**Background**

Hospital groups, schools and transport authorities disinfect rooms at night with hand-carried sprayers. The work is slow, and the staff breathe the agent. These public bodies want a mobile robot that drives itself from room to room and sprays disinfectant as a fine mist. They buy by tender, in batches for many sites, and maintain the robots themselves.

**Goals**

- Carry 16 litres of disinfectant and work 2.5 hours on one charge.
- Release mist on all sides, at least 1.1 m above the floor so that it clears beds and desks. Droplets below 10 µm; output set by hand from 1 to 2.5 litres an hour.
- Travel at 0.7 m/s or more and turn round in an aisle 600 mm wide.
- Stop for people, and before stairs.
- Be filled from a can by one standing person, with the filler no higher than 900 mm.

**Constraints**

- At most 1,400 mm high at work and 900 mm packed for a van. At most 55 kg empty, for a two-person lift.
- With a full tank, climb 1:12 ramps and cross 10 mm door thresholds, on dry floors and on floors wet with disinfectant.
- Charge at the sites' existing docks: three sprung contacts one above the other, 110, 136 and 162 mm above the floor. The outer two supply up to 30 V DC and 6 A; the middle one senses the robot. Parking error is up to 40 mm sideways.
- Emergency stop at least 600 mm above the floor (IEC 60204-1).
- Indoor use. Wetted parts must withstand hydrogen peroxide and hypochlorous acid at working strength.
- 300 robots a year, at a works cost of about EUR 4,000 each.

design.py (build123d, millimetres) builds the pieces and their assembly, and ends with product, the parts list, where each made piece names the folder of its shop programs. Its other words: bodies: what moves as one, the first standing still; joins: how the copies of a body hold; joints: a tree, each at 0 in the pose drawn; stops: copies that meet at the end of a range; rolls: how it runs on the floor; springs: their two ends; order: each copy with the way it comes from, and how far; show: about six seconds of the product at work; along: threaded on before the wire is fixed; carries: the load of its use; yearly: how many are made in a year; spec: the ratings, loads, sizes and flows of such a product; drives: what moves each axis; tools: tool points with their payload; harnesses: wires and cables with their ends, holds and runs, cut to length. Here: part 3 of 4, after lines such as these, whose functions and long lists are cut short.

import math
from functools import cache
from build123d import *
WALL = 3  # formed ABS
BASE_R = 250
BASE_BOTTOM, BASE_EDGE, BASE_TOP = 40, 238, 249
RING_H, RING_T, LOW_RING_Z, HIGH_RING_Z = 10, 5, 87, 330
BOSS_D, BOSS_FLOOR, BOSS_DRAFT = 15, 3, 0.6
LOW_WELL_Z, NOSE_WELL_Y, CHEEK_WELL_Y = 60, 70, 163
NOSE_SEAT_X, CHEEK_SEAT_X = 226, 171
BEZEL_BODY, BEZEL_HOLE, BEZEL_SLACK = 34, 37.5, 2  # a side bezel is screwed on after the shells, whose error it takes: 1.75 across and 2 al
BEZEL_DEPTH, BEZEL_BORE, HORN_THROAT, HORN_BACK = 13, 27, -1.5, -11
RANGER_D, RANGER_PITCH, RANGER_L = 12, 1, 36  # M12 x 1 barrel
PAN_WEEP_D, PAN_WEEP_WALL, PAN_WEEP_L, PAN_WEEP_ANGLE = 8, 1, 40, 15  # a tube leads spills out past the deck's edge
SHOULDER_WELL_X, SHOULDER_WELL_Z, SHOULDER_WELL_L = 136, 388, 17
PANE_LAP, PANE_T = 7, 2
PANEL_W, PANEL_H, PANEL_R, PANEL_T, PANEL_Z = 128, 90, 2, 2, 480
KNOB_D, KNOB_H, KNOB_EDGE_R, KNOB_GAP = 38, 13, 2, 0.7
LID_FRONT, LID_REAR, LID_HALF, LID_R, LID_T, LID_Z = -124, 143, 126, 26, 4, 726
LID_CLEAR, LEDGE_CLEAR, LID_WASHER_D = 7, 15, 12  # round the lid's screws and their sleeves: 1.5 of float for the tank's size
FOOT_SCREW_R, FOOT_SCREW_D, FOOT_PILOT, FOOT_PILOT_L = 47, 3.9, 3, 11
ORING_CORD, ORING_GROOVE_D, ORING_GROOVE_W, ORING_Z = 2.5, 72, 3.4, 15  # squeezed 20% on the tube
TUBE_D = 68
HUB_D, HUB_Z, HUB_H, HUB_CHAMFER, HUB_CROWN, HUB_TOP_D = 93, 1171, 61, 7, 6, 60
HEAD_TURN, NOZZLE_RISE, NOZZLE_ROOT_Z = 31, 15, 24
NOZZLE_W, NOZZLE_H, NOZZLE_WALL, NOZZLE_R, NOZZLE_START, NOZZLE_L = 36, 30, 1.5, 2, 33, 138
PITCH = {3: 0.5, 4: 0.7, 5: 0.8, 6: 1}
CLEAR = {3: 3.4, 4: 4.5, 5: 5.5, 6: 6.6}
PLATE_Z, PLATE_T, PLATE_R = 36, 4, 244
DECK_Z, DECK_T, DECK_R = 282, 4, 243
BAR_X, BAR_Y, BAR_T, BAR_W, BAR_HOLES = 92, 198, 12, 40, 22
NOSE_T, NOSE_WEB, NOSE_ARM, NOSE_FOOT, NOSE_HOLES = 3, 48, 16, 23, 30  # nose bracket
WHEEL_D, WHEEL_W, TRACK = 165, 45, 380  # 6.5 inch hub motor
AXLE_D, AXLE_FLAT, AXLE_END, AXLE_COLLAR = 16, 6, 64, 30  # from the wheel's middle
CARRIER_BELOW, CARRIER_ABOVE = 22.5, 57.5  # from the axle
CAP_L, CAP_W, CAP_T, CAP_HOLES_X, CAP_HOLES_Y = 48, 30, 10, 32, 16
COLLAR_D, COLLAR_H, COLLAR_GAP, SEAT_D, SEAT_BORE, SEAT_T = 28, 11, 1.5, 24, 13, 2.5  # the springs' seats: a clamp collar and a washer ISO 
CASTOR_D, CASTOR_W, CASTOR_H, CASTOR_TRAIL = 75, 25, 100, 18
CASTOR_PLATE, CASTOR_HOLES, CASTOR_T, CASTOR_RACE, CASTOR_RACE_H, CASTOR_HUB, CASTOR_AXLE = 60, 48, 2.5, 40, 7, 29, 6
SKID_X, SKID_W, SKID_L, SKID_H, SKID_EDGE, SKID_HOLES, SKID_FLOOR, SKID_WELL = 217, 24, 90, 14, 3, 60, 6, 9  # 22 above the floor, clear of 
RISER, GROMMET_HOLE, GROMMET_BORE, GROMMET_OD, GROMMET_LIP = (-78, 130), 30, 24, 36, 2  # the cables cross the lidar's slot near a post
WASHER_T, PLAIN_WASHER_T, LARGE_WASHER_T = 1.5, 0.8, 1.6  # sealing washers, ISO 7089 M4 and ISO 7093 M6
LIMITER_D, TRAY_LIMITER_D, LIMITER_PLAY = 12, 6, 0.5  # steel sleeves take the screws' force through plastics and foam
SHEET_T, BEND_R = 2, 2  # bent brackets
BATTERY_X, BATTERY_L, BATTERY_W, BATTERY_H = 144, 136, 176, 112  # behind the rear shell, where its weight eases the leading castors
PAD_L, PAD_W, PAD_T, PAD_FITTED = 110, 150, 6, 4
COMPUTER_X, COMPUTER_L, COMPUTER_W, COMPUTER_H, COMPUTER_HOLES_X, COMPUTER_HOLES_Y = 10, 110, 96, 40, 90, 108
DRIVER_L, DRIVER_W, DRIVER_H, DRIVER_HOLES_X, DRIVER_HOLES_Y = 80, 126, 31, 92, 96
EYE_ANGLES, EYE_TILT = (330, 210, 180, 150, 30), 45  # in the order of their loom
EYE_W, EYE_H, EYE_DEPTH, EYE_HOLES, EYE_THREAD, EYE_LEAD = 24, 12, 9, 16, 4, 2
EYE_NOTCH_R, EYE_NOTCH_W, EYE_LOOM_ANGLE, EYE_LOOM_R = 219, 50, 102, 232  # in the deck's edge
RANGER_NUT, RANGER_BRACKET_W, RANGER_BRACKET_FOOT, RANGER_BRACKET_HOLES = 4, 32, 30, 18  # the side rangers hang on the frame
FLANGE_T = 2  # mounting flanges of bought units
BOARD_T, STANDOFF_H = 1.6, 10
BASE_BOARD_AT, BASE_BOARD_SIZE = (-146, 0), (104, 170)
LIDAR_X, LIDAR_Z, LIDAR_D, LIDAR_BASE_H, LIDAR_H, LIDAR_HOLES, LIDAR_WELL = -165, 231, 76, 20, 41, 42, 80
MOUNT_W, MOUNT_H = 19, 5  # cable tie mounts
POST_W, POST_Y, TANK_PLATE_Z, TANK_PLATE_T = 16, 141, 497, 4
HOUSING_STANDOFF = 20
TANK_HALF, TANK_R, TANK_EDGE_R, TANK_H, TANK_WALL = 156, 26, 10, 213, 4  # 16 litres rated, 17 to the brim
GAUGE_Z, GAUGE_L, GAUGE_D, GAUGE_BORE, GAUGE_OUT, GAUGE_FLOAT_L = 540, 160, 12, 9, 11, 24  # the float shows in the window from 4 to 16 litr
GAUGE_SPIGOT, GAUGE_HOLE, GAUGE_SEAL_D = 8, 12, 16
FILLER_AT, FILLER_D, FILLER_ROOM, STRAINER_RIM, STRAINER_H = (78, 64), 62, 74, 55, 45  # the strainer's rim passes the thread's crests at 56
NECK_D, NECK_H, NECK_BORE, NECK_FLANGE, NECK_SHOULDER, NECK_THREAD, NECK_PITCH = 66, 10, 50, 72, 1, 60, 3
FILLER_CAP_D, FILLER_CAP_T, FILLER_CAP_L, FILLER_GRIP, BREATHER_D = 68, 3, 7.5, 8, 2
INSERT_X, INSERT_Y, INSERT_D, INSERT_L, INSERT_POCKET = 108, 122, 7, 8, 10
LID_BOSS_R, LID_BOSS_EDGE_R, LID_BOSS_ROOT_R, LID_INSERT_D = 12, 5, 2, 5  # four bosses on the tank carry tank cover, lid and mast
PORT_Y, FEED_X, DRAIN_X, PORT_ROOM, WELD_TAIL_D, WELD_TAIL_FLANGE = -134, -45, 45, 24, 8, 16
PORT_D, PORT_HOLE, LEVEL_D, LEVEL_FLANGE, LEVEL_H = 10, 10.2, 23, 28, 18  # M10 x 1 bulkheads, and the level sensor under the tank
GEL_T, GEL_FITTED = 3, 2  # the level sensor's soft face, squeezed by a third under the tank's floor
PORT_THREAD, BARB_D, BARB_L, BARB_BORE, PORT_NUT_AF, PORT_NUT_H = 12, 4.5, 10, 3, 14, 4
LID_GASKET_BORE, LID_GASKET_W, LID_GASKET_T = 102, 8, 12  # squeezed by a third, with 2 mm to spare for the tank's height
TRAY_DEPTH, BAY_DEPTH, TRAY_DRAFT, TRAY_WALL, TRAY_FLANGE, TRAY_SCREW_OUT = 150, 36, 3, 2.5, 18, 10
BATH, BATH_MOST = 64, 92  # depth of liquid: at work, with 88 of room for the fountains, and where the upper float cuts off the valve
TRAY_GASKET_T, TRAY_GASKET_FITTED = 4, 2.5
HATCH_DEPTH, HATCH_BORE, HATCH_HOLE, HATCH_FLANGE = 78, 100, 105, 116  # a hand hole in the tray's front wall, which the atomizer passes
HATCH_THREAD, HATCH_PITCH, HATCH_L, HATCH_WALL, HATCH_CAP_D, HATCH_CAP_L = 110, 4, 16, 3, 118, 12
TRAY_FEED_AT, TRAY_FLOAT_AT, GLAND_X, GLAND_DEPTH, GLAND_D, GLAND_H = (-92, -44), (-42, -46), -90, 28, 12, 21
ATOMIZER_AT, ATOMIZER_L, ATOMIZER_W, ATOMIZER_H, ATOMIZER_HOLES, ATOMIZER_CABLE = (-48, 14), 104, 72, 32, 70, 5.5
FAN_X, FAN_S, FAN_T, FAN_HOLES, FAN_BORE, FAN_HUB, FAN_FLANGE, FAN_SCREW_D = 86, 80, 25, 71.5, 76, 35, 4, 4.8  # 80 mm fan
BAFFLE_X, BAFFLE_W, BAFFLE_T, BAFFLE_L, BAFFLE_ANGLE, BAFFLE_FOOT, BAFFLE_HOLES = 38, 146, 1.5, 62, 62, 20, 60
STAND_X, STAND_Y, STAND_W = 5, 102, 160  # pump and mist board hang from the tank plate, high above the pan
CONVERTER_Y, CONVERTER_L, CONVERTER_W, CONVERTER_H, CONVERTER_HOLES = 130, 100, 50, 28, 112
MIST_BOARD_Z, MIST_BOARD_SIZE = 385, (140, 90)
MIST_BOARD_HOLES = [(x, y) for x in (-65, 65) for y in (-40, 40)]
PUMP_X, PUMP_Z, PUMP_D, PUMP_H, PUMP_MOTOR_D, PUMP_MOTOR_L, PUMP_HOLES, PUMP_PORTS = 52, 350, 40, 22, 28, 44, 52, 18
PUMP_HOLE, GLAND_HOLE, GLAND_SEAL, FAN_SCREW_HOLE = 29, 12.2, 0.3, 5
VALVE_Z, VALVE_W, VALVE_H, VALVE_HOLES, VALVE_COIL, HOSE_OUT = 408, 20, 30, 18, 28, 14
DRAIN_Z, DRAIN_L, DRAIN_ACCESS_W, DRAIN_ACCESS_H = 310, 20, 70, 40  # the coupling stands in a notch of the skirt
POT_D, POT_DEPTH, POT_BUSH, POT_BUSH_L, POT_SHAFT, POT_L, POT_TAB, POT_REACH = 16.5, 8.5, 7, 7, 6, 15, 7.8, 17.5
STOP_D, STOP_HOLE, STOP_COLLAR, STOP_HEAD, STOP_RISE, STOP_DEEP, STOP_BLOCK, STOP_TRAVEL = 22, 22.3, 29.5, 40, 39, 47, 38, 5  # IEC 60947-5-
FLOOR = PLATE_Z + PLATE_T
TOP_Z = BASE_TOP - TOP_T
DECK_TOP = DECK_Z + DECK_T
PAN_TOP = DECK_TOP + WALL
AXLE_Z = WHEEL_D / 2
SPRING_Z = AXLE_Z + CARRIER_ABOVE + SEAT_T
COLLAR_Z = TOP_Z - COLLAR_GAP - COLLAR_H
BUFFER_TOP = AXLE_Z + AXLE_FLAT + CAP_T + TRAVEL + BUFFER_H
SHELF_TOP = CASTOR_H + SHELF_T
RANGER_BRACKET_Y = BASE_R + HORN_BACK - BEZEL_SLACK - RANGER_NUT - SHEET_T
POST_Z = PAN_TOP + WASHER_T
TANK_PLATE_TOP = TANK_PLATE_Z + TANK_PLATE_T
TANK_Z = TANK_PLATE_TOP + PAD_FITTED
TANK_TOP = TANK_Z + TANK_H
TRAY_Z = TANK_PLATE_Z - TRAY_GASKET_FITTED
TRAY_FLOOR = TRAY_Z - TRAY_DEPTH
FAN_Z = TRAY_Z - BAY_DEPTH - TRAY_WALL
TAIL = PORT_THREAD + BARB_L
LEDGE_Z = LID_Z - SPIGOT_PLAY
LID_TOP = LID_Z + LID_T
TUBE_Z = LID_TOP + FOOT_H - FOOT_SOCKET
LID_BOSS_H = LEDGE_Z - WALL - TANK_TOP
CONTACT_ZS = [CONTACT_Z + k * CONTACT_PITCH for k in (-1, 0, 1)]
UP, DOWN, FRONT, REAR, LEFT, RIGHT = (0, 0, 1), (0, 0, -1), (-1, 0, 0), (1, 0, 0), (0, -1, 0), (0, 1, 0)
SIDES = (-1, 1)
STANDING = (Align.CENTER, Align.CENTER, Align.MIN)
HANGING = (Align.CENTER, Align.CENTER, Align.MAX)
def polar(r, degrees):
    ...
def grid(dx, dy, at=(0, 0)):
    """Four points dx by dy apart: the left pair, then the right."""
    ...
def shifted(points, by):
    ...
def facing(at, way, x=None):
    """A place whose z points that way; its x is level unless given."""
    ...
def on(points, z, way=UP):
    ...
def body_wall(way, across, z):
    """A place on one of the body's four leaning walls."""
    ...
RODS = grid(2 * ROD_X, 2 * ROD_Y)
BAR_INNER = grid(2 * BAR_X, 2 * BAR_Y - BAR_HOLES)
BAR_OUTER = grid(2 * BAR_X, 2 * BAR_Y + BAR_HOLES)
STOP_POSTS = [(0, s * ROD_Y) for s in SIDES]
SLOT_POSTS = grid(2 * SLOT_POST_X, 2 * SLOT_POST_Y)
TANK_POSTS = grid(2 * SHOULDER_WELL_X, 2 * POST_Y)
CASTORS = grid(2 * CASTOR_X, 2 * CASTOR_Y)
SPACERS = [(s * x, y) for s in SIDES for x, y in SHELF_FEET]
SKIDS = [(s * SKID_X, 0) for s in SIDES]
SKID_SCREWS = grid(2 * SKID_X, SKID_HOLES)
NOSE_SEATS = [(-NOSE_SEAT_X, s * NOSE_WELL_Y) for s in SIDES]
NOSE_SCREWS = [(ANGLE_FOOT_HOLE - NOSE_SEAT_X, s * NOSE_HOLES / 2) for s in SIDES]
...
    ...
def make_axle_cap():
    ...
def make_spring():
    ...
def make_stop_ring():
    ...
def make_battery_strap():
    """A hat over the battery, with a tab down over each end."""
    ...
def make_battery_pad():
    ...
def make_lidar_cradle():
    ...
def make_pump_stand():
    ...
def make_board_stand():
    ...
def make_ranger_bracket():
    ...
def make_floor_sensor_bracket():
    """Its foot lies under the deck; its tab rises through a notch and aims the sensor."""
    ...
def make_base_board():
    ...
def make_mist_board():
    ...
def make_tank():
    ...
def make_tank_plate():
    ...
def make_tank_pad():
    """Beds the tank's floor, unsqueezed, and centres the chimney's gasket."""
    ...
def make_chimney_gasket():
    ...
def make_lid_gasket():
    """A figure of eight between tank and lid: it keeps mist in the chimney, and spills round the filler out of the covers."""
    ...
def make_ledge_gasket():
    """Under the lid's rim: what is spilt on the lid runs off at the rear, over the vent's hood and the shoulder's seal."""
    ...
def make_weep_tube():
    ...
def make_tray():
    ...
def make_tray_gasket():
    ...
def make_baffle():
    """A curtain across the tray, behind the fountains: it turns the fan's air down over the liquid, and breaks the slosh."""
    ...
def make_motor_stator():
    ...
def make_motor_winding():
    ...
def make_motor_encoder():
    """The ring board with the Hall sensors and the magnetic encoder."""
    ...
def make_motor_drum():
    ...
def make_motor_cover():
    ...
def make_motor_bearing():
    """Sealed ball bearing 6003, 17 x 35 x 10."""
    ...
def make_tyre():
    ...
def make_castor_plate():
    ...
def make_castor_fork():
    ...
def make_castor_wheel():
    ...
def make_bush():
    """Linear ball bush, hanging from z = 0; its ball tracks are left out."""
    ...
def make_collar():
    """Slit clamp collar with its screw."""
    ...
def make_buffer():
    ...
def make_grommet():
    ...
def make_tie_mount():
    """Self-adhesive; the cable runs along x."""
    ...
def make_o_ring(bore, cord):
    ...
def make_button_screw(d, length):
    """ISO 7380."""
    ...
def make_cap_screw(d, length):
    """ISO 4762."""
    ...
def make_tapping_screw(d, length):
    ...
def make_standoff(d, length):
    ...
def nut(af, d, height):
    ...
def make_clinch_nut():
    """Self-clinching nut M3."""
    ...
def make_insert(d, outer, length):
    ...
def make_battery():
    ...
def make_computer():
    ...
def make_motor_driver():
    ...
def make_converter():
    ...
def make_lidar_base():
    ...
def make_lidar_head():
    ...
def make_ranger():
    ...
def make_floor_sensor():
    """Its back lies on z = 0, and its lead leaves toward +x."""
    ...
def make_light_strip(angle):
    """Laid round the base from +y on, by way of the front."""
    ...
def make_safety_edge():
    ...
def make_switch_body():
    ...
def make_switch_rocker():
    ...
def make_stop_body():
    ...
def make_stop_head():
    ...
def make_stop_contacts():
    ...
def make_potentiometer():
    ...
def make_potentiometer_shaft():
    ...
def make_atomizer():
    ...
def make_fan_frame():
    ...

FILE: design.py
def make_fan_rotor():
    low, high = 3.4, FAN_T - 0.5
    with BuildPart() as blade:
        for r, lean, chord in ((FAN_HUB / 2 - 3, 50, 20), (FAN_BORE / 2 - 3.5, 35, 28)):
            with BuildSketch(Plane((r, 0, (low + high) / 2), (0, *polar(1, lean)), REAR)):
                Rectangle(chord, 1)
        loft()
    with BuildPart() as rotor:
        revolve(outline([(4.05, low), (FAN_HUB / 2, low), (FAN_HUB / 2, high, 1.5), (0, high), (0, FAN_T / 2), (4.05, FAN_T / 2)]), Axis.Z)
        with PolarLocations(0, 7, 25):
            add(blade.part)
    return rotor.part


def barb(root):
    """Half section of a hose tail that hangs from z = root."""
    return [(BARB_BORE / 2, root - BARB_L), (BARB_D / 2 - 0.3, root - BARB_L), (BARB_D / 2 + 0.3, root - BARB_L + 4), (BARB_D / 2, root - BARB_L + 4), (BARB_D / 2, root)]


def bulkhead(flange_h):
    return turned([*barb(-PORT_THREAD), (PORT_D / 2, -PORT_THREAD), (PORT_D / 2, 0), (9, 0), (9, flange_h, 1), (BARB_BORE / 2, flange_h)])


def make_bulkhead():
    return bulkhead(2.5)


def make_drain_coupling():
    with BuildPart() as coupling:
        add(bulkhead(4))
        add(ring(14, BARB_BORE, DRAIN_L))
    return coupling.part


def make_tray_float():
    """Two floats on one stem, each half under at its switching level."""
    top = BATH_MOST + 17
    floats = [corner for z in (BATH, BATH_MOST) for corner in ((4, z - 10), (12, z - 10, 2), (12, z + 10, 2), (4, z + 10))]
    return turned([(0, -TAIL), (3, -TAIL), (3, -PORT_THREAD), (PORT_D / 2, -PORT_THREAD), (PORT_D / 2, 0), (9, 0), (9, 4), (4, 4), *floats,
                   (4, top - 2), (6, top - 2), (6, top), (0, top)])


def make_weld_tail():
    """Spun into the tank's floor from outside, until its flange fuses."""
    r = WELD_TAIL_D / 2
    return turned([*barb(-PORT_THREAD), (r, -PORT_THREAD), (r, -3), (WELD_TAIL_FLANGE / 2, -3), (WELD_TAIL_FLANGE / 2, 0), (r, 0), (r, TANK_WALL), (BARB_BORE / 2, TANK_WALL)])


def make_level_sensor():
    """Its flange lies on the tank plate, and the tank's floor on its gel face."""
    return turned([(0, -GEL_FITTED), (LEVEL_FLANGE / 2, -GEL_FITTED), (LEVEL_FLANGE / 2, -PAD_FITTED), (LEVEL_D / 2, -PAD_FITTED), (LEVEL_D / 2, -LEVEL_H, 1), (0, -LEVEL_H)])


def make_gel_face():
    """Part of the level sensor: it leads the sound into the tank's floor, and keeps the flange pressed on the plate."""
    with BuildPart() as gel:
        Cylinder(LEVEL_D / 2, GEL_T, align=STANDING)
    return gel.part


def make_filler_neck():
    return turned([(NECK_BORE / 2, -TANK_WALL), (FILLER_D / 2, -TANK_WALL), (FILLER_D / 2, 0), (NECK_FLANGE / 2, 0), (NECK_FLANGE / 2, 3), (NECK_D / 2, 3),
                   (NECK_D / 2, NECK_H), (NECK_THREAD / 2, NECK_H), (NECK_THREAD / 2, NECK_SHOULDER), (NECK_BORE / 2, NECK_SHOULDER)])


def make_filler_cap():
    """Flush with the lid; a bar between two finger wells turns it, and a membrane lets the tank breathe."""
    r = NECK_THREAD / 2
    with BuildPart() as cap:
        revolve(outline([(0, -FILLER_CAP_L), (r - 1, -FILLER_CAP_L), (r, 1 - FILLER_CAP_L), (r, 0), (FILLER_CAP_D / 2, 0), (FILLER_CAP_D / 2, FILLER_CAP_T, 1), (0, FILLER_CAP_T)]), Axis.Z)
        with BuildSketch(Plane.XY.offset(FILLER_CAP_T)):
            Circle(r - WALL)
            Rectangle(NECK_THREAD, FILLER_GRIP, mode=Mode.SUBTRACT)
        extrude(amount=-FILLER_CAP_L - 1, mode=Mode.SUBTRACT)
        with Locations((0, 0, FILLER_CAP_T)):
            Hole(BREATHER_D / 2, FILLER_CAP_T + FILLER_CAP_L - 0.5)
    return cap.part


def make_hatch_neck():
    """Spun into the tray's wall from outside, like the filler's."""
    return turned([(HATCH_BORE / 2, -TRAY_WALL), (HATCH_HOLE / 2, -TRAY_WALL), (HATCH_HOLE / 2, 0), (HATCH_FLANGE / 2, 0), (HATCH_FLANGE / 2, HATCH_WALL),
                   (HATCH_THREAD / 2, HATCH_WALL), (HATCH_THREAD / 2, HATCH_L - 1), (HATCH_THREAD / 2 - 1, HATCH_L), (HATCH_BORE / 2, HATCH_L)])


def make_hatch_cap():
    """Fluted for the hand; its liner seals on the neck's end at z = 0."""
    r = HATCH_THREAD / 2
    with BuildPart() as cap:
        revolve(outline([(0, 0), (r, 0), (r, -HATCH_CAP_L), (HATCH_CAP_D / 2, -HATCH_CAP_L), (HATCH_CAP_D / 2, HATCH_WALL), (0, HATCH_WALL)]), Axis.Z)
        with PolarLocations(HATCH_CAP_D / 2 + 3, 24):
            Cylinder(4, 2 * HATCH_L, mode=Mode.SUBTRACT)
    return cap.part


def make_sight_gauge():
    """A clear tube along y, with a spigot toward -z at each end."""
    middle, spigots = facing((0, GAUGE_L / 2, GAUGE_OUT), RIGHT), [(0, y, GAUGE_OUT) for y in (0, GAUGE_L)]
    with BuildPart() as gauge:
        for less, mode in ((0, Mode.ADD), (GAUGE_D - GAUGE_BORE, Mode.SUBTRACT)):
            with Locations(middle):
                Cylinder((GAUGE_D - less) / 2, GAUGE_L + GAUGE_D - less, mode=mode)
            with Locations(*spigots):
                Cylinder((GAUGE_SPIGOT - less) / 2, GAUGE_OUT + 2 * TANK_WALL, align=HANGING, mode=mode)
    return gauge.part


def make_gauge_float():
    r = GAUGE_BORE / 2 - 0.5
    return turned([(0, 0), (r, 0, 2), (r, GAUGE_FLOAT_L, 2), (0, GAUGE_FLOAT_L)])


def make_gauge_grommet():
    """Pushed in from outside; the spigot spreads it in the tank's wall."""
    bore, hole = GAUGE_SPIGOT / 2 - 0.2, GAUGE_HOLE / 2 + 0.2
    return turned([(bore, -TANK_WALL - 3), (hole - 1, -TANK_WALL - 3), (hole + 0.5, -TANK_WALL), (hole, -TANK_WALL), (hole, 0), (GAUGE_SEAL_D / 2, 0), (GAUGE_SEAL_D / 2, 3, 1), (bore, 3)])


def make_strainer():
    r, t = NECK_BORE / 2 - 0.5, 0.6
    with BuildPart() as strainer:
        revolve(outline([(0, -STRAINER_H), (r - 8, -STRAINER_H), (r, 0), (STRAINER_RIM / 2, 0), (STRAINER_RIM / 2, t), (r - t, t), (r - 8 - t, t - STRAINER_H), (0, t - STRAINER_H)]), Axis.Z)
        with Locations((0, 0, -STRAINER_H)), GridLocations(4, 0, 7, 1):  # the mesh
            Box(2, 24, 2, mode=Mode.SUBTRACT)
    return strainer.part


def make_gland():
    with BuildPart() as gland:
        revolve(outline([(0, -7), (GLAND_D / 2, -7), (GLAND_D / 2, 0), (7.2, 0), (7.2, GLAND_H, 3), (0, GLAND_H)]), Axis.Z)
        extrude(hexagon(15, 1), amount=4)
        extrude(hexagon(15, 6), amount=7)
        Hole(ATOMIZER_CABLE / 2)
    return gland.part

def make_pump():
    """Peristaltic: the head stands on z = 0, the motor hangs behind, both tails point to -x."""
    tail = turned([*barb(0), (BARB_BORE / 2, 0)])
    with BuildPart() as pump:
        with BuildSketch():
            SlotCenterToCenter(PUMP_HOLES, 10, rotation=90)
            circles([(0, s * PUMP_HOLES / 2) for s in SIDES], CLEAR[3])
        extrude(amount=FLANGE_T)
        with BuildSketch():
            Circle(PUMP_D / 2)
            Rectangle(PUMP_D / 2 + 2, PUMP_PORTS + 10, align=(Align.MAX, Align.CENTER))
        extrude(amount=PUMP_H)
        Cylinder(PUMP_MOTOR_D / 2, PUMP_MOTOR_L, align=HANGING)
        with Locations(*[facing((-PUMP_D / 2 - 2, s * PUMP_PORTS / 2, HOSE_OUT), REAR) for s in SIDES]):
            add(tail)
    return pump.part


def make_valve():
    """Its back lies on z = 0; the passage runs along y."""
    out, tail = HOSE_OUT, turned([*barb(0), (BARB_BORE / 2, 0)])
    with BuildPart() as valve:
        Box(VALVE_W, VALVE_H, out + 10, align=STANDING)
        with Locations(facing((VALVE_W / 2, 0, out - 1), REAR)):  # coil
            Cylinder(10.5, VALVE_COIL, align=STANDING)
        with Locations(*[facing((0, s * VALVE_H / 2, out), (0, -s, 0)) for s in SIDES]):
            add(tail)
        pierce([facing((0, 0, out), RIGHT)], BARB_BORE, VALVE_H)
        pierce([(0, s * VALVE_HOLES / 2, 0) for s in SIDES], 3, 8)
    return valve.part


# ---- Places of the copies
WHEELS_AT = [facing((0, s * TRACK / 2, AXLE_Z), (0, s, 0)) for s in SIDES]
BARS_AT = [Pos(x, y, FLOOR) * Rot(0, 0, 0 if y > 0 else 180) for x, y in grid(2 * BAR_X, 2 * BAR_Y)]
SIDE_SEATS = [base_seat(s * (BAR_X + BAR_T / 2), y, z) for s in SIDES for y, z in SIDE_WELLS]
LOW_SEATS = [base_seat(x, y, LOW_WELL_Z) for x, y in NOSE_SEATS + ANGLE_SEATS]
ROD_ENDS_AT = on(RODS, PLATE_Z, DOWN) + on(RODS, BASE_TOP)
BATTERY_AT = Pos(BATTERY_X, 0, SHELF_TOP + PAD_FITTED)
TANK_AT = Pos(0, 0, TANK_Z)
TRAY_AT = Pos(0, 0, TRAY_Z)
FAN_AT = facing((FAN_X, 0, FAN_Z), DOWN)
HEAD_AT = Pos(0, 0, HUB_Z) * Rot(0, 0, HEAD_TURN)
PUMP_AT = facing((PUMP_X, -STAND_Y, PUMP_Z), LEFT)
VALVE_AT = facing((FEED_X, -STAND_Y, VALVE_Z), LEFT)
DRIVER_AT = Pos(0, 0, FLOOR)
COMPUTER_AT = facing((COMPUTER_X, 0, TOP_Z), DOWN)
CONVERTER_AT = Pos(STAND_X, CONVERTER_Y, TANK_PLATE_Z - SHEET_T)
BOARD_WALL_AT = facing((STAND_X, STAND_Y, MIST_BOARD_Z), RIGHT)
BOARD_POSTS_AT = on(BASE_BOARD_POSTS, SHELF_TOP) + [BOARD_WALL_AT * Pos(*at) for at in MIST_BOARD_HOLES]
EYES_AT = [at * EYE_SEAT * Rot(0, 0, 0 if a > EYE_LOOM_ANGLE else 180) for a, at in zip(EYE_ANGLES, EYE_BRACKETS_AT)]  # each lead points along the loom
RANGER_NUTS_AT = [at * Pos(0, 0, z) for z in (RANGER_BRACKET_Y - BASE_R, HORN_BACK - BEZEL_SLACK) for at in RANGERS_AT[1:]] + [RANGERS_AT[0] * Pos(0, 0, HORN_BACK)]
SHELL_MOUNT_R = math.sqrt((BASE_R - WALL) ** 2 - (MOUNT_W / 2) ** 2)
MOUNTS = [  # the piece that each cable tie mount sticks to, and its place
    *[("Motor driver-1", facing((28, s * 52, FLOOR + DRIVER_H), UP, RIGHT)) for s in SIDES],  # 1, 2: motor leads
    *[(f"Castor shelf-{k}", Pos(s * 90, -101, SHELF_TOP)) for k, s in enumerate(SIDES, 1)],  # 3, 4: rear loom
    *[("Castor shelf-1", facing((-150, s * 125, SHELF_TOP), UP, (1, s, 0))) for s in SIDES],  # 5 to 8: side rangers
    *[(f"Frame bar-{2 + s}", facing((-BAR_X - BAR_T / 2, s * 189, 160), FRONT, UP)) for s in SIDES],
    ("Castor shelf-1", facing((-90, 101, SHELF_TOP), UP, RIGHT)),  # 9: riser
    *[("Skirt-1", facing((85, y, PAN_TOP), UP, LEFT)) for y in (60, -40)],  # 10, 11: wet side
    ("Housing-1", body_wall(FRONT, 50, 400) * Pos(0, 0, -WALL) * Rot(180, 0, 0)),  # 12: knob
    ("Housing-1", body_wall(RIGHT, 85, SHOULDER_WELL_Z)),  # 13: power switch
    ("Pump stand-1", facing((55, -STAND_Y, 410), LEFT)),  # 14: valve and level sensor
    ("Front shell-1", facing((*polar(SHELL_MOUNT_R, 148), 150), (*polar(-1, 148), 0))),  # 15: front loom
    *[("Deck-1", Rot(0, 0, a) * facing((EYE_LOOM_R, 0, DECK_TOP), UP, LEFT)) for a in (305, 270, 235, 195, 165, 125, 50, 80)],  # 16 to 24: floor sensors
    ("Deck-1", Rot(0, 0, EYE_LOOM_ANGLE) * facing((185, 0, DECK_Z), DOWN, FRONT)),
]
MOUNTS_AT = [at for _, at in MOUNTS]

if __name__ == "__main__":
    shelf, spacer, bar, angle, rod = make_castor_shelf(), make_shelf_spacer(), make_frame_bar(), make_shell_angle(), make_guide_rod()
    castor_plate, castor_fork, castor_wheel = make_castor_plate(), make_castor_fork(), make_castor_wheel()
    carrier, cap, bush, spring, stop_ring = make_wheel_carrier(), make_axle_cap(), make_bush(), make_spring(), make_stop_ring()
    stator, winding, encoder, drum = make_motor_stator(), make_motor_winding(), make_motor_encoder(), make_motor_drum()
    motor_cover, bearing, tyre = make_motor_cover(), make_motor_bearing(), make_tyre()
    stop_post, buffer, slot_post, tank_post, grommet = make_stop_post(), make_buffer(), make_slot_post(), make_tank_post(), make_grommet()
    side_boss, nose_boss, cheek_boss = make_side_boss(), make_nose_boss(), make_cheek_boss()
    shoulder_boss, mirrored_boss = make_shoulder_boss(), make_mirrored_shoulder_boss()
    contact, bezel, horn, ranger, half_ring = make_charging_contact(), make_ranger_bezel(), make_ranger_horn(), make_ranger(), make_light_strip(180)
    board_standoff, housing_standoff, mount = make_standoff(3, STANDOFF_H), make_standoff(4, HOUSING_STANDOFF), make_tie_mount()
    insert, weld_tail, port_nut, nozzle = make_insert(6, INSERT_D, INSERT_L), make_weld_tail(), nut(PORT_NUT_AF, PORT_D, PORT_NUT_H), make_nozzle()
    fan_screw, lid_insert, pan_washer = make_tapping_screw(FAN_SCREW_D, 13), make_insert(4, LID_INSERT_D, INSERT_L), ring(18, 6.2, WASHER_T)
    sealing_washer, tank_spacer, sleeve = ring(10, 4.1, WASHER_T), ring(LIMITER_D, 6.4, PAD_FITTED), make_nozzle_sleeve()
    pan_spacer, tray_spacer, washer = ring(LIMITER_D, 6.4, WALL), ring(TRAY_LIMITER_D, 4.2, TRAY_WALL + TRAY_GASKET_FITTED), ring(9, 4.3, PLAIN_WASHER_T)
    clinch_nut, large_washer, spring_seat, collar = make_clinch_nut(), ring(18, 6.4, LARGE_WASHER_T), ring(SEAT_D, SEAT_BORE, SEAT_T), make_collar()
    floor_sensor, ranger_bracket, gauge_grommet, foot_screw = make_floor_sensor(), make_ranger_bracket(), make_gauge_grommet(), make_tapping_screw(FOOT_SCREW_D, 13)
    lid_spacer, lid_washer = ring(LIMITER_D, 4.3, LID_Z - LEDGE_Z + WALL), ring(LID_WASHER_D, 4.1, WASHER_T)
    sensor_bracket, ranger_nut, skid = make_floor_sensor_bracket(), nut(17, RANGER_D, RANGER_NUT), make_skid()
    assembly = Compound(children=[
        Pos(0, 0, PLATE_Z) * make_bottom_plate(),  # Bottom plate-1
        *[at * bar for at in BARS_AT],  # Frame bar
        *[at * rod for at in on(RODS, FLOOR)],  # Guide rod
        *[at * make_button_screw(6, 16) for at in on(BAR_INNER + BAR_OUTER, PLATE_Z, DOWN)],  # Bottom screw
        *[at * large_washer for at in ROD_ENDS_AT + on(INSERTS, TANK_PLATE_Z, DOWN)],  # Large washer
        *[at * Pos(0, 0, LARGE_WASHER_T) * make_button_screw(6, 12) for at in ROD_ENDS_AT],  # Rod screw
        *[at * angle for at in on(ANGLE_SEATS, SHELF_TOP)],  # Shell angle
        *[at * make_button_screw(4, 8) for at in on(ANGLE_SCREWS, SHELF_TOP + NOSE_T)],  # Angle screw
        *[at * spacer for at in on(SPACERS, FLOOR)],  # Shelf spacer
        *[Pos(0, 0, CASTOR_H) * Rot(0, 0, turn) * shelf for turn in (180, 0)],  # Castor shelf
        *[at * make_cap_screw(6, 70) for at in on(SPACERS, PLATE_Z, DOWN)],  # Shelf screw
        Pos(-NOSE_SEAT_X, 0, SHELF_TOP) * make_nose_bracket(),  # Nose bracket-1
        *[at * make_button_screw(4, 8) for at in on(NOSE_SCREWS, SHELF_TOP + NOSE_T)],  # Nose screw
        *[at * castor_plate for at in on(sorted(CASTORS), CASTOR_H)],  # Castor plate
        *[at * castor_fork for at in on(sorted(CASTORS), CASTOR_H)],  # Castor fork
        *[at * castor_wheel for at in on(sorted(CASTORS), CASTOR_H)],  # Castor wheel
        *[at * make_button_screw(6, 8) for at in on(CASTOR_SCREWS, CASTOR_H - CASTOR_T, DOWN)],  # Castor screw
        *[at * stop_ring for at in on(RODS, FLOOR)],  # Stop ring
        *[at * carrier for at in on(STOP_POSTS, AXLE_Z)],  # Wheel carrier
        *[at * bush for at in on(RODS, AXLE_Z - CARRIER_BELOW, DOWN)],  # Lower bush
        *[at * bush for at in on(RODS, AXLE_Z + CARRIER_ABOVE)],  # Upper bush
        *[at * cap for at in on(STOP_POSTS, AXLE_Z + AXLE_FLAT)],  # Axle cap
        *[at * make_cap_screw(5, 20) for post in STOP_POSTS for at in on(shifted(CAP_SCREWS, post), AXLE_Z + AXLE_FLAT + CAP_T)],  # Cap screw
        *[at * stator for at in WHEELS_AT],  # Motor stator
        *[at * winding for at in WHEELS_AT],  # Motor winding
        *[at * encoder for at in WHEELS_AT],  # Motor encoder
        *[at * drum for at in WHEELS_AT],  # Motor drum
        *[at * motor_cover for at in WHEELS_AT],  # Motor cover
        *[at * Pos(0, 0, -20) * bearing for at in WHEELS_AT],  # Cover bearing
        *[at * Pos(0, 0, 9) * bearing for at in WHEELS_AT],  # Drum bearing
        *[at * tyre for at in WHEELS_AT],  # Tyre
        *[at * spring_seat for at in on(RODS, AXLE_Z + CARRIER_ABOVE)],  # Seat washer
        *[at * spring for at in on(RODS, SPRING_Z)],  # Spring
        *[at * collar for at in on(RODS, COLLAR_Z)],  # Collar
        Pos(BATTERY_X, 0, SHELF_TOP) * make_battery_pad(),  # Battery pad-1
        BATTERY_AT * make_battery(),  # Battery-1
        Pos(BATTERY_X, 0, SHELF_TOP) * make_battery_strap(),  # Battery strap-1
        *[at * make_button_screw(4, 8) for at in on(STRAP_SCREWS, SHELF_TOP + SHEET_T + PLAIN_WASHER_T)],  # Strap screw
        COMPUTER_AT * make_computer(),  # Computer-1
        *[at * make_button_screw(3, 6) for at in on(COMPUTER_SCREWS, TOP_Z - FLANGE_T, DOWN)],  # Computer screw
        DRIVER_AT * make_motor_driver(),  # Motor driver-1
        *[at * make_button_screw(3, 6) for at in on(DRIVER_SCREWS, FLOOR + FLANGE_T)],  # Driver screw
        *[at * board_standoff for at in BOARD_POSTS_AT],  # Board standoff
        Pos(*BASE_BOARD_AT, SHELF_TOP + STANDOFF_H) * make_base_board(),  # Base board-1
        BOARD_WALL_AT * Pos(0, 0, STANDOFF_H) * make_mist_board(),  # Mist board-1
        *[at * Pos(0, 0, STANDOFF_H + BOARD_T) * make_button_screw(3, 6) for at in BOARD_POSTS_AT],  # Board screw
        *[at * mount for at in MOUNTS_AT],  # Tie mount
        Pos() * make_front_shell(),  # Front shell-1
        Pos() * make_rear_shell(),  # Rear shell-1
        *[at * side_boss for at in SIDE_SEATS],  # Side boss
        *[at * nose_boss for at in LOW_SEATS[:2]],  # Nose boss
        *[at * cheek_boss for at in LOW_SEATS[2:]],  # Cheek boss
        *[at * Pos(0, 0, BOSS_FLOOR) * make_button_screw(4, 8) for at in LOW_SEATS + SIDE_SEATS],  # Shell screw
        *[Pos(0, 0, z) * contact for z in CONTACT_ZS],  # Charging contact
        *[at * bezel for at in RANGERS_AT],  # Ranger bezel
        *[at * horn for at in RANGERS_AT],  # Ranger horn
        *[at * ranger for at in RANGERS_AT],  # Ranger
        *[Rot(0, 0, turn) * Pos(0, RANGER_BRACKET_Y, TOP_Z) * ranger_bracket for turn in (180, 0)],  # Ranger bracket
        *[at * make_button_screw(4, 6) for at in on(BRACKET_SCREWS, TOP_Z - SHEET_T, DOWN)],  # Bracket screw
        *[at * ranger_nut for at in RANGER_NUTS_AT],  # Ranger nut
        SWITCH_AT * make_switch_body(),  # Power switch-1
        SWITCH_AT * make_switch_rocker(),  # Power rocker-1
        *[Pos(0, 0, LOW_RING_Z - RING_H / 2) * Rot(0, 0, turn) * half_ring for turn in (0, 180)],  # Light strip
        Pos(0, 0, HIGH_RING_Z - RING_H / 2) * make_light_strip(360),  # Light ring-1
        Pos() * make_safety_edge(),  # Safety edge-1
        *[at * skid for at in on(SKIDS, PLATE_Z)],  # Skid
        *[at * make_button_screw(4, 10) for at in on(SKID_SCREWS, PLATE_Z - SKID_FLOOR, DOWN)],  # Skid screw
        Pos(0, 0, TOP_Z) * make_top_plate(),  # Top plate-1
        *[at * make_button_screw(6, 16) for at in on(BAR_INNER, BASE_TOP)],  # Top screw
        *[at * stop_post for at in on(STOP_POSTS, BUFFER_TOP)],  # Stop post
        *[at * make_button_screw(6, 16) for at in on(STOP_POSTS, BASE_TOP)],  # Stop post screw
        *[at * buffer for at in on(STOP_POSTS, BUFFER_TOP)],  # Buffer
        facing((LIDAR_X, 0, TOP_Z), DOWN) * make_lidar_cradle(),  # Lidar cradle-1
        *[at * make_button_screw(4, 6) for at in on(CRADLE_SCREWS, TOP_Z - SHEET_T, DOWN)],  # Cradle screw
        Pos(LIDAR_X, 0, LIDAR_Z) * make_lidar_base(),  # Lidar base-1
        Pos(LIDAR_X, 0, LIDAR_Z) * make_lidar_head(),  # Lidar head-1
        *[at * make_button_screw(3, 6) for at in on(shifted(LIDAR_SCREWS, (LIDAR_X, 0)), LIDAR_Z - SHEET_T, DOWN)],  # Lidar screw
        *[at * slot_post for at in on(SLOT_POSTS, BASE_TOP)],  # Slot post
        *[at * make_button_screw(6, 16) for at in on(SLOT_POSTS, TOP_Z, DOWN) + on(SLOT_POSTS, PAN_TOP + WASHER_T)],  # Slot screw
        *[at * pan_washer for at in on(PAN_HOLES, PAN_TOP)],  # Pan washer
        *[Pos(*RISER, z) * grommet for z in (TOP_Z, DECK_Z)],  # Grommet
        Pos(0, 0, DECK_Z) * make_deck(),  # Deck-1
        *[at * sensor_bracket for at in EYE_BRACKETS_AT],  # Floor sensor bracket
        *[at * floor_sensor for at in EYES_AT],  # Floor sensor
        *[eye * at * make_button_screw(3, 5) for eye in EYES_AT for at in on(EYE_SCREWS, -SHEET_T, DOWN)],  # Floor sensor screw
        *[at * make_button_screw(3, 5) for at in on(EYE_BRACKET_SCREWS, DECK_Z - SHEET_T, DOWN)],  # Deck screw
        Pos() * make_skirt(),  # Skirt-1
        *[at * pan_spacer for at in on(PAN_HOLES, DECK_TOP)],  # Pan spacer
        PAN_WEEP_AT * Pos(0, 0, -PAN_WEEP_L) * make_weep_tube(),  # Weep tube-1
        DRAIN_AT * make_drain_coupling(),  # Drain coupling-1
        *[at * tank_post for at in on(TANK_POSTS, POST_Z)],  # Tank post
        *[at * make_button_screw(6, 16) for at in on(TANK_POSTS, DECK_Z, DOWN) + on(TANK_POSTS, TANK_PLATE_TOP)],  # Post screw
        *[facing((x, y + math.copysign(POST_W / 2, y), SHOULDER_WELL_Z), (0, y, 0)) * housing_standoff for x, y in TANK_POSTS],  # Housing standoff
        Pos(STAND_X, -STAND_Y, TANK_PLATE_Z) * make_pump_stand(),  # Pump stand-1
        *[at * make_button_screw(4, 6) for at in on(STAND_SCREWS, TANK_PLATE_Z - SHEET_T, DOWN)],  # Stand screw
        *[facing((x, SHEET_T - STAND_Y, z), RIGHT) * clinch_nut for x, z in PUMP_SCREWS],  # Pump nut
        PUMP_AT * make_pump(),  # Pump-1
        *[facing((x, -STAND_Y - FLANGE_T, z), LEFT) * make_button_screw(3, 6) for x, z in PUMP_SCREWS],  # Pump screw
        VALVE_AT * make_valve(),  # Valve-1
        *[facing((x, SHEET_T - STAND_Y, z), RIGHT) * make_button_screw(3, 8) for x, z in VALVE_SCREWS],  # Valve screw
        Pos(STAND_X, STAND_Y, TANK_PLATE_Z) * Rot(0, 0, 180) * make_board_stand(),  # Board stand-1
        *[at * Pos(0, 0, -SHEET_T) * Rot(180, 0, 0) * clinch_nut for at in BOARD_POSTS_AT[-4:]],  # Board nut
        Pos(0, 0, TANK_PLATE_Z) * make_tank_plate(),  # Tank plate-1
        Pos(0, 0, TANK_PLATE_Z) * make_baffle(),  # Baffle-1
        *[at * make_button_screw(3, 5) for at in on(BAFFLE_SCREWS, TANK_PLATE_Z - BAFFLE_T, DOWN)],  # Baffle screw
        CONVERTER_AT * make_converter(),  # Converter-1
        *[at * make_button_screw(4, 8) for at in on(CONVERTER_SCREWS, TANK_PLATE_Z - SHEET_T - FLANGE_T, DOWN)],  # Converter screw
        Pos(0, 0, TRAY_Z - (TRAY_GASKET_T - TRAY_GASKET_FITTED) / 2) * make_tray_gasket(),  # Tray gasket-1
        TRAY_AT * make_tray(),  # Tray-1
        TRAY_AT * HATCH_AT * make_hatch_neck(),  # Hatch neck-1
        TRAY_AT * HATCH_AT * Pos(0, 0, HATCH_L) * make_hatch_cap(),  # Hatch cap-1
        *[at * tray_spacer for at in on(TRAY_SCREWS, TANK_PLATE_Z, DOWN)],  # Tray spacer
        *[at * washer for at in on(TRAY_SCREWS, TRAY_Z - TRAY_WALL, DOWN) + on(STRAP_SCREWS, SHELF_TOP + SHEET_T)],  # Washer
        *[at * make_button_screw(4, 10) for at in on(TRAY_SCREWS, TRAY_Z - TRAY_WALL - PLAIN_WASHER_T, DOWN)],  # Tray screw
        Pos(*ATOMIZER_AT, TRAY_FLOOR) * make_atomizer(),  # Atomizer-1
        *[at * sealing_washer for at in on(ATOMIZER_SCREWS, TRAY_FLOOR - TRAY_WALL, DOWN)],  # Sealing washer
        *[at * Pos(0, 0, WASHER_T) * make_button_screw(4, 10) for at in on(ATOMIZER_SCREWS, TRAY_FLOOR - TRAY_WALL, DOWN)],  # Atomizer screw
        TRAY_AT * GLAND_AT * Pos(0, 0, GLAND_SEAL) * make_gland(),  # Gland-1
        TRAY_AT * GLAND_AT * Pos(0, 0, -TRAY_WALL) * nut(17, GLAND_D, 4),  # Gland nut-1
        FAN_AT * make_fan_frame(),  # Fan frame-1
        FAN_AT * make_fan_rotor(),  # Fan rotor-1
        *[at * fan_screw for at in on(FAN_SCREWS, FAN_Z + TRAY_WALL)],  # Fan screw
        Pos(*TRAY_FLOAT_AT, TRAY_FLOOR) * make_tray_float(),  # Tray float switch-1
        Pos(*TRAY_FEED_AT, TRAY_FLOOR) * make_bulkhead(),  # Bulkhead-1
        *[at * port_nut for at in on([TRAY_FEED_AT, TRAY_FLOAT_AT], TRAY_FLOOR - TRAY_WALL) + [DRAIN_AT * Pos(0, 0, -WALL - 0.14)]],  # Port nut
        Pos(0, 0, TANK_PLATE_TOP) * make_tank_pad(),  # Tank pad-1
        Pos(0, 0, TANK_PLATE_TOP - (PAD_T - PAD_FITTED) / 2) * make_chimney_gasket(),  # Chimney gasket-1
        *[at * tank_spacer for at in on(INSERTS, TANK_PLATE_TOP)],  # Tank spacer
        TANK_AT * make_tank(),  # Tank-1
        *[at * insert for at in on(INSERTS, TANK_Z, DOWN)],  # Insert
        *[at * make_button_screw(6, 16) for at in on(INSERTS, TANK_PLATE_Z - LARGE_WASHER_T, DOWN)],  # Tank screw
        *[at * weld_tail for at in on(TANK_PORTS[:2], TANK_Z)],  # Tank tail
        Pos(*TANK_PORTS[2], TANK_Z) * make_level_sensor(),  # Level sensor-1
        Pos(*TANK_PORTS[2], TANK_Z - GEL_FITTED) * make_gel_face(),  # Gel face-1
        *[TANK_AT * at * gauge_grommet for at in GAUGE_PORTS_AT],  # Gauge grommet
        TANK_AT * GAUGE_PORTS_AT[0] * make_sight_gauge(),  # Sight gauge-1
        TANK_AT * GAUGE_PORTS_AT[0] * facing((0, -GAUGE_BORE / 2, GAUGE_OUT), RIGHT) * make_gauge_float(),  # Gauge float-1
        Pos(*FILLER_AT, TANK_TOP) * make_filler_neck(),  # Filler neck-1
        Pos(*FILLER_AT, TANK_TOP + NECK_H) * make_filler_cap(),  # Filler cap-1
        Pos(*FILLER_AT, TANK_TOP + NECK_SHOULDER) * make_strainer(),  # Strainer-1
        Pos() * make_housing(),  # Housing-1
        POT_AT * make_potentiometer(),  # Potentiometer-1
        POT_AT * make_potentiometer_shaft(),  # Potentiometer shaft-1
        PANEL_AT * Pos(0, 0, 2.5) * nut(10, POT_BUSH, 2.5),  # Potentiometer nut-1
        Pos() * make_shoulder(),  # Shoulder-1
        Pos() * make_shoulder_seal(),  # Shoulder seal-1
        VENT_AT * make_vent_hood(),  # Vent hood-1
        *[at * shoulder_boss for at in SHOULDER_SEATS[::3]],  # Shoulder boss
        *[at * mirrored_boss for at in SHOULDER_SEATS[1:3]],  # Mirrored shoulder boss
        *[at * Pos(0, 0, BOSS_FLOOR) * make_button_screw(4, 12) for at in SHOULDER_SEATS],  # Shoulder screw
        STOP_AT * make_stop_body(),  # Stop button body-1
        STOP_AT * make_stop_head(),  # Stop button head-1
        STOP_AT * Pos(0, 0, -WALL - 0.1) * nut(26, STOP_D, 6),  # Stop button nut-1
        STOP_AT * make_stop_contacts(),  # Stop button contacts-1

        PANEL_AT * make_control_plate(),  # Control plate-1
        PANEL_AT * Pos(0, 0, PANEL_T + KNOB_GAP) * make_knob(),  # Knob-1
        Pos() * make_tank_cover(),  # Tank cover-1
        WINDOW_AT * Pos(0, 0, -WALL - PANE_T) * make_level_window(),  # Level window-1
        *[at * lid_insert for at in on(LID_SCREWS, TANK_TOP + LID_BOSS_H)],  # Lid insert
        *[at * lid_spacer for at in on(LID_SCREWS, TANK_TOP + LID_BOSS_H)],  # Lid spacer
        Pos(0, 0, LEDGE_Z) * make_ledge_gasket(),  # Ledge gasket-1
        Pos(0, 0, LID_Z - LID_GASKET_T) * make_lid_gasket(),  # Lid gasket-1
        Pos(0, 0, LID_Z) * make_lid(),  # Lid-1
        *[at * lid_washer for at in on(LID_SCREWS, LID_TOP)],  # Lid washer
        *[at * make_button_screw(4, 16) for at in on(LID_SCREWS, LID_TOP + WASHER_T)],  # Lid screw
        Pos(0, 0, LID_TOP) * make_tube_foot(),  # Tube foot-1
        *[at * foot_screw for at in on(FOOT_SCREWS, LID_Z, DOWN)],  # Foot screw
        Pos(0, 0, LID_TOP + ORING_Z) * make_o_ring(TUBE_D, ORING_CORD),  # O-ring-1
        Pos(0, 0, TUBE_Z) * make_mist_tube(),  # Mist tube-1
        HEAD_AT * make_head_hub(),  # Head hub-1
        *[HEAD_AT * at * Pos(0, 0, NOZZLE_START) * sleeve for at in NOZZLE_AXES],  # Nozzle sleeve
        *[HEAD_AT * at * Pos(0, 0, NOZZLE_START) * nozzle for at in NOZZLE_AXES],  # Nozzle
    ])


# ---- The product
def each(name, first, last=None):
    """Copies 1 to first of a piece, or first to last."""
    return [f"{name}-{k}" for k in (range(first, last + 1) if last else range(1, first + 1))]


def point(place, *at):
    return [round(v, 2) for v in (place * Pos(*at)).position]


def way(place, *direction):
    return [round(v, 4) for v in (place * Pos(*direction)).position - place.position]


def thread(d, start, end, male=False, pitch=None):
    return {"male": male, "d": d, "pitch": pitch or PITCH[d], "from": list(start), "to": list(end)}


def axial(d, start, end, male=False, pitch=None, at=((0, 0),)):
    return [thread(d, (x, y, start), (x, y, end), male, pitch) for x, y in at]


def bought(name, material, finish, grams, threads=None, **more):
    return {"bought": name, "material": material, "finish": finish, "grams": grams, **({"threads": threads} if threads else {}), **more}


def put(copies, source=UP, travel=60):
    return {"put": [copies] if isinstance(copies, str) else copies, "from": list(source), "travel": travel}


def group(name, first, *steps):
    return {"group": name, "steps": [{"put": [first]}, *steps]}


WHITE, BLACK, COATED = "#f2f2f6 plastic", "black plastic", "black paint"
STEEL, SHEET, ALUMINIUM, STAINLESS = "mild steel S235", "steel DC01", "aluminium 6061-T6", "stainless steel 316"
MADE = {
    ("ABS", WHITE): ["Front shell", "Rear shell", "Skirt", "Shoulder", "Housing", "Tank cover", "Knob", "Tube foot",
                     "Side boss", "Nose boss", "Cheek boss", "Shoulder boss", "Mirrored shoulder boss", "Vent hood"],
    ("ABS", BLACK): ["Ranger bezel"],
    ("PVC", WHITE): ["Mist tube", "Head hub", "Nozzle sleeve", "Nozzle", "Weep tube"],
    ("acrylic", "#262626 plastic"): ["Control plate", "Level window"],
    ("HDPE", "#e6e4d8 plastic"): ["Tank"],
    ("HDPE", BLACK): ["Skid"],
    ("PP", "#d8dcdc plastic"): ["Tray"],
    (STEEL, COATED): ["Bottom plate", "Top plate", "Castor shelf"],
    ("aluminium 5052-H32", COATED): ["Deck"],
    ("aluminium 5052-H32", "#262626 paint"): ["Lid"],
    (STEEL, "zinc steel"): ["Shell angle", "Nose bracket", "Axle cap"],
    (SHEET, "zinc steel"): ["Battery strap", "Lidar cradle", "Ranger bracket", "Floor sensor bracket", "Pump stand", "Board stand"],
    ("free-cutting steel 11SMnPb30", "blackened steel"): ["Slot post"],
    ("hardened shaft steel", "steel"): ["Guide rod"],
    ("spring steel", "steel"): ["Spring"],
    (STAINLESS, "stainless steel"): ["Tank plate", "Baffle"],
    (ALUMINIUM, "aluminium"): ["Frame bar", "Shelf spacer", "Stop post", "Tank post", "Wheel carrier", "Ranger horn"],
    ("brass C260", "nickel"): ["Charging contact"],
    ("rubber EPDM", "black rubber"): ["Stop ring"],
    ("foam", "dark grey foam"): ["Battery pad", "Tank pad"],  # firm EPDM sponge
    ("foam", "black foam"): ["Lid gasket", "Ledge gasket", "Chimney gasket", "Tray gasket"],  # soft EPDM sealing foam, 8 kPa when squeezed by a third
    ("FR4", "green"): ["Base board", "Mist board"],
}
STANDARD = {  # the machine screws are bought with a nylon locking patch, which their names leave out
    "ISO7380 M6x16": ["Bottom screw", "Top screw", "Stop post screw", "Slot screw", "Post screw", "Tank screw"],
    "ISO7380 M6x12": ["Rod screw"], "ISO7380 M6x8": ["Castor screw"], "ISO4762 M6x70": ["Shelf screw"], "ISO4762 M5x20": ["Cap screw"],
    "ISO7380 M4x16": ["Lid screw"], "ISO7380 M4x12": ["Shoulder screw"], "ISO7380 M4x10": ["Tray screw", "Atomizer screw", "Skid screw"],
    "ISO7380 M4x8": ["Angle screw", "Nose screw", "Shell screw", "Strap screw", "Converter screw"], "ISO7380 M4x6": ["Cradle screw", "Bracket screw", "Stand screw"],
    "ISO7380 M3x6": ["Driver screw", "Computer screw", "Board screw", "Lidar screw", "Pump screw"], "ISO7380 M3x5": ["Baffle screw", "Floor sensor screw", "Deck screw"],
    "TAPPING 4.8x13": ["Fan screw"], "TAPPING 3.9x13": ["Foot screw"], "ISO7380 M3x8": ["Valve screw"],
    "ISO7089 M4": ["Washer"], "ISO7089 M12": ["Seat washer"], "CLINCH M3": ["Pump nut", "Board nut"],
}
HUB_MOTOR = "servo hub motor 6.5 inch, 24 V 200 W, 5 N m, 15 N m peak, with tyre, Hall sensors and encoder"
CASTOR = "plate castor with swivel, grey rubber wheel 75 x 25, 100 high, offset 18, holes 48 x 48, 60 kg"
LIDAR = "2D lidar, 360 degrees, 25 m, 5 V 2.5 W, with motor and USB lead"
FAN = "waterproof axial fan with brushless motor, 80 x 80 x 25, 12 V 2.4 W, 64 m3/h, IP68, four wires with PWM input and tacho"
STOP_BUTTON = "emergency stop switch for a 22 mm hole, mushroom head 40, latching, one NC contact, IP65 with panel seal"
ROCKER = "round rocker switch for thick panels, hole 20, on-off, 10 A 30 V DC, IP65 with panel seal"
POT = "panel potentiometer 10k linear, 16 mm body, M7 bush with nut, splined 6 mm shaft"
GLAND = "PVDF cable gland M12 x 1.5 with lock nut, for 3.5 to 7 mm"
FILLER = "spin-weld filler neck 60 x 3 with flush vented screw cap"
HATCH = "spin-weld inspection port, bore 100, with screw cap 110 x 4 and FKM liner"
GAUGE = "sight gauge 12 mm, push-in spigots 160 apart, with float"
LEVEL_SENSOR = "ultrasonic through-wall level sensor with gel face, 3.3 V, serial output, with lead"
BUSH = bought("sealed linear ball bush LM12UU, 12 x 21 x 30, 410 N", "bearing steel", "ground steel", 32)
PORT = axial(PORT_D, 0, -PORT_THREAD, True, 1)
MOTOR_FIXED, MOTOR_TURNING = ["Motor stator", "Motor winding", "Motor encoder"], ["Motor drum", "Motor cover", "Cover bearing", "Drum bearing", "Tyre"]
WHEEL_SIDES = [("left", 1, -1), ("right", 2, 1)]  # name, copy, sign of y

PIECES = {
    **{name: {"folder": name.lower().replace(" ", "_"), "material": material, "finish": finish} for (material, finish), names in MADE.items() for name in names},
    **{name: {"bought": size, "material": "stainless steel 316", "finish": "stainless steel"} for size, names in STANDARD.items() for name in names},
    "Insert": {"bought": "INSERT M6x8"},
    "Lid insert": {"bought": "INSERT M4x8"},
    "Lid spacer": bought("spacer sleeve 12 x 4.3 x 4", STAINLESS, "stainless steel", 3.1),
    "Lid washer": bought("bonded sealing washer M4 x 12, black stainless with FKM", STAINLESS, "blackened steel", 1),
    "Shoulder seal": bought("white one-part polyurethane sealant, 4 ml", "polyurethane", WHITE, 5),
    "O-ring": {"bought": "ORING 68x2.5", "material": "rubber FKM"},
    "Motor stator": bought(HUB_MOTOR, "steel", "steel", 950),
    "Motor winding": bought(HUB_MOTOR, "copper", "copper", 380),
    "Motor encoder": bought(HUB_MOTOR, "FR4", "green plastic", 10),
    "Motor drum": bought(HUB_MOTOR, "aluminium", "dark grey paint", 700),
    "Motor cover": bought(HUB_MOTOR, "aluminium", "aluminium", 130),
    "Cover bearing": bought(HUB_MOTOR, "steel", "steel", 40),
    "Drum bearing": bought(HUB_MOTOR, "steel", "steel", 40),
    "Tyre": bought(HUB_MOTOR, "rubber", "black rubber", 480),
    "Castor plate": bought(CASTOR, "zinc steel", "zinc steel", 86),
    "Castor fork": bought(CASTOR, "zinc steel", "zinc steel", 135),
    "Castor wheel": bought(CASTOR, "rubber", "grey", 80),
    "Lower bush": BUSH,
    "Upper bush": BUSH,
    "Collar": bought("slit clamp collar 12 x 28 x 11 with M4 screw", "steel", "blackened steel", 40),
    "Large washer": bought("large washer ISO 7093 M6, 6.4 x 18 x 1.6", STAINLESS, "stainless steel", 2.8),
    "Buffer": bought("rubber stop buffer 15 x 15, one M4 stud", "rubber", "black rubber", 6, axial(4, 0, 10, True)),
    "Grommet": bought("quick-fit rubber grommet, hole 30, bore 24, panel 4", "rubber", "black rubber", 4),
    "Tie mount": bought("self-adhesive cable tie mount 19 x 19", "PA6", "white plastic", 1),
    "Board standoff": bought("hexagon standoff M3 x 10, male-female", "brass", "brass", 2, axial(3, 0, -6, True) + axial(3, STANDOFF_H, STANDOFF_H - 7.5)),
    "Housing standoff": bought("hexagon standoff M4 x 20, male-female", "brass", "nickel", 7, axial(4, 0, -8, True) + axial(4, HOUSING_STANDOFF, HOUSING_STANDOFF - 10)),
    "Tank spacer": bought("spacer sleeve 12 x 6.4 x 4", STAINLESS, "stainless steel", 2.6),
    "Pan spacer": bought("spacer sleeve 12 x 6.4 x 3", STAINLESS, "stainless steel", 1.9),
    "Tray spacer": bought("spacer sleeve 6 x 4.2 x 5", STAINLESS, "stainless steel", 0.6),
    "Battery": bought("lithium-ion battery 25.9 V 30 Ah, 40 A, with protection board and thermistor", "PVC", "#1f6fd0 plastic", 4800),
    "Computer": bought("fanless navigation computer, 9 to 36 V, 15 W, with wireless", "aluminium", "dark grey paint", 550),
    "Motor driver": bought("two-channel hub servo driver, 24 V, 15 A a channel, 30 A peak, RS485, enable and forward limit inputs, dynamic brake on loss of supply", "aluminium", "black paint", 420),
    "Converter": bought("potted step-up converter 24 V to 48 V, 5 A", "aluminium", "aluminium", 280),
    "Lidar base": bought(LIDAR, "ABS", BLACK, 120, axial(3, 0, 6, at=LIDAR_SCREWS)),
    "Lidar head": bought(LIDAR, "ABS", BLACK, 70),
    "Ranger": bought("ultrasonic range sensor M12 x 1, 1.2 m, 5 V, RS485, M8 socket", "PBT", BLACK, 14, axial(RANGER_D, 0, -RANGER_L, True, RANGER_PITCH)),
    "Ranger nut": bought("panel nut M12 x 1, 17 x 4", "brass", "nickel", 4.6, axial(RANGER_D, 0, -RANGER_NUT, False, RANGER_PITCH)),
    "Floor sensor": bought("laser time-of-flight distance switch 24 x 12 x 9, class 1, 2 m, 100 Hz, 5 V, NPN, with lead", "PC", BLACK, 5, axial(3, 0, EYE_THREAD, at=EYE_SCREWS)),
    "Light ring": bought("blue LED strip in opal silicone 10 x 5, 24 V 6 W, self-adhesive, with lead", "silicone", "#9fe6ff plastic", 90),
    "Light strip": bought("blue LED strip in opal silicone 10 x 5, 24 V 3 W, self-adhesive, with lead", "silicone", "#9fe6ff plastic", 45),
    "Safety edge": bought("pressure-sensitive safety edge switch, normally closed, self-adhesive, with lead", "rubber EPDM", "#1a1c2c rubber", 110),
    "Power switch": bought(ROCKER, "PA6", BLACK, 4.1),
    "Power rocker": bought(ROCKER, "PC", BLACK, 1.6),
    "Stop button body": bought(STOP_BUTTON, "PA6", "yellow plastic", 14, axial(STOP_D, -0.5, -13, True, 1.5)),
    "Stop button head": bought(STOP_BUTTON, "PA6", "red plastic", 14),
    "Stop button nut": bought(STOP_BUTTON, "PA6", "grey plastic", 4, axial(STOP_D, 0, -6, False, 1.5)),
    "Stop button contacts": bought(STOP_BUTTON, "PA6", "grey plastic", 18),
    "Potentiometer": bought(POT, "zinc steel", "zinc steel", 6.5, axial(POT_BUSH, 1, POT_BUSH_L, True, 0.75)),
    "Potentiometer shaft": bought(POT, "aluminium", "aluminium", 1.2),
    "Potentiometer nut": bought(POT, "brass", "nickel", 0.8, axial(POT_BUSH, 0, -2.5, False, 0.75)),
    "Atomizer": bought("ultrasonic atomizer, six 1.7 MHz discs, 48 V 180 W, 3 l/h, with lead", STAINLESS, "stainless steel", 750,
                       axial(4, 0, 9, at=[(s * ATOMIZER_HOLES / 2, 0) for s in SIDES])),
    "Sealing washer": bought("bonded sealing washer M4, stainless with FKM", STAINLESS, "stainless steel", 0.6),
    "Pan washer": bought("bonded sealing washer M6 x 18, stainless with FKM", STAINLESS, "stainless steel", 2.2),
    "Gland": bought(GLAND, "PVDF", "light grey", 4, axial(GLAND_D, 0, -7, True, 1.5)),
    "Gland nut": bought(GLAND, "PVDF", "light grey", 1, axial(GLAND_D, 0, -4, False, 1.5)),
    "Fan frame": bought(FAN, "PBT-GF30", BLACK, 44),
    "Fan rotor": bought(FAN, "PBT-GF30", "dark grey plastic", 30),
    "Level sensor": bought(LEVEL_SENSOR, "ABS", BLACK, 6),
    "Gel face": bought(LEVEL_SENSOR, "silicone", "grey rubber", 1.3),
    "Tank tail": bought("spin-weld hose tail, hole 8, hose 4 mm", "HDPE", "white plastic", 1.2),
    "Filler neck": bought(FILLER, "HDPE", BLACK, 11, axial(NECK_THREAD, NECK_H, NECK_SHOULDER, False, NECK_PITCH)),
    "Filler cap": bought(FILLER, "HDPE", "#262626 plastic", 15, axial(NECK_THREAD, 0, -FILLER_CAP_L, True, NECK_PITCH)),
    "Hatch neck": bought(HATCH, "PP", "white plastic", 28, axial(HATCH_THREAD, HATCH_WALL, HATCH_L, True, HATCH_PITCH)),
    "Hatch cap": bought(HATCH, "PP", "white plastic", 46, axial(HATCH_THREAD, 0, -HATCH_CAP_L, False, HATCH_PITCH)),
    "Sight gauge": bought(GAUGE, "PVC", "clear", 13),
    "Gauge float": bought(GAUGE, "PP", "white plastic", 1),
    "Gauge grommet": bought("top-hat tank grommet, hole 12, bore 8, wall 4", "rubber FKM", "black rubber", 1.6),
    "Tray float switch": bought("two-point reed float switch M10 x 1, 109 long, 0.5 A, with FKM seal and lead", "PP", "white plastic", 13, PORT),
    "Bulkhead": bought("bulkhead hose tail M10 x 1, hose 4 mm, with FKM seal", "PP", "white plastic", 2, PORT),
    "Drain coupling": bought("self-sealing panel quick coupling M10 x 1, hose 4 mm", "PP", "light grey plastic", 5, PORT),
    "Port nut": bought("plastic lock nut M10 x 1", "PP", "white plastic", 0.4, axial(PORT_D, 0, -PORT_NUT_H, False, 1)),
    "Strainer": bought("filler strainer basket 49 x 45, rim 55", STAINLESS, "stainless steel", 27),
    "Pump": bought("reversible peristaltic pump 24 V 5 W, 100 ml/min", "PP", "#3a78c8 plastic", 110),
    "Valve": bought("solenoid valve 2/2, normally closed, 24 V 3 W, hose 4 mm", "PP", "dark grey plastic", 60, axial(3, 0, 8, at=[(0, s * VALVE_HOLES / 2) for s in SIDES])),
}

BODIES = {"frame": ["Bottom plate-1"]}
JOINTS, STOPS, SPRINGS, DRIVES, WHEEL_STEPS = [], [], [], [], []
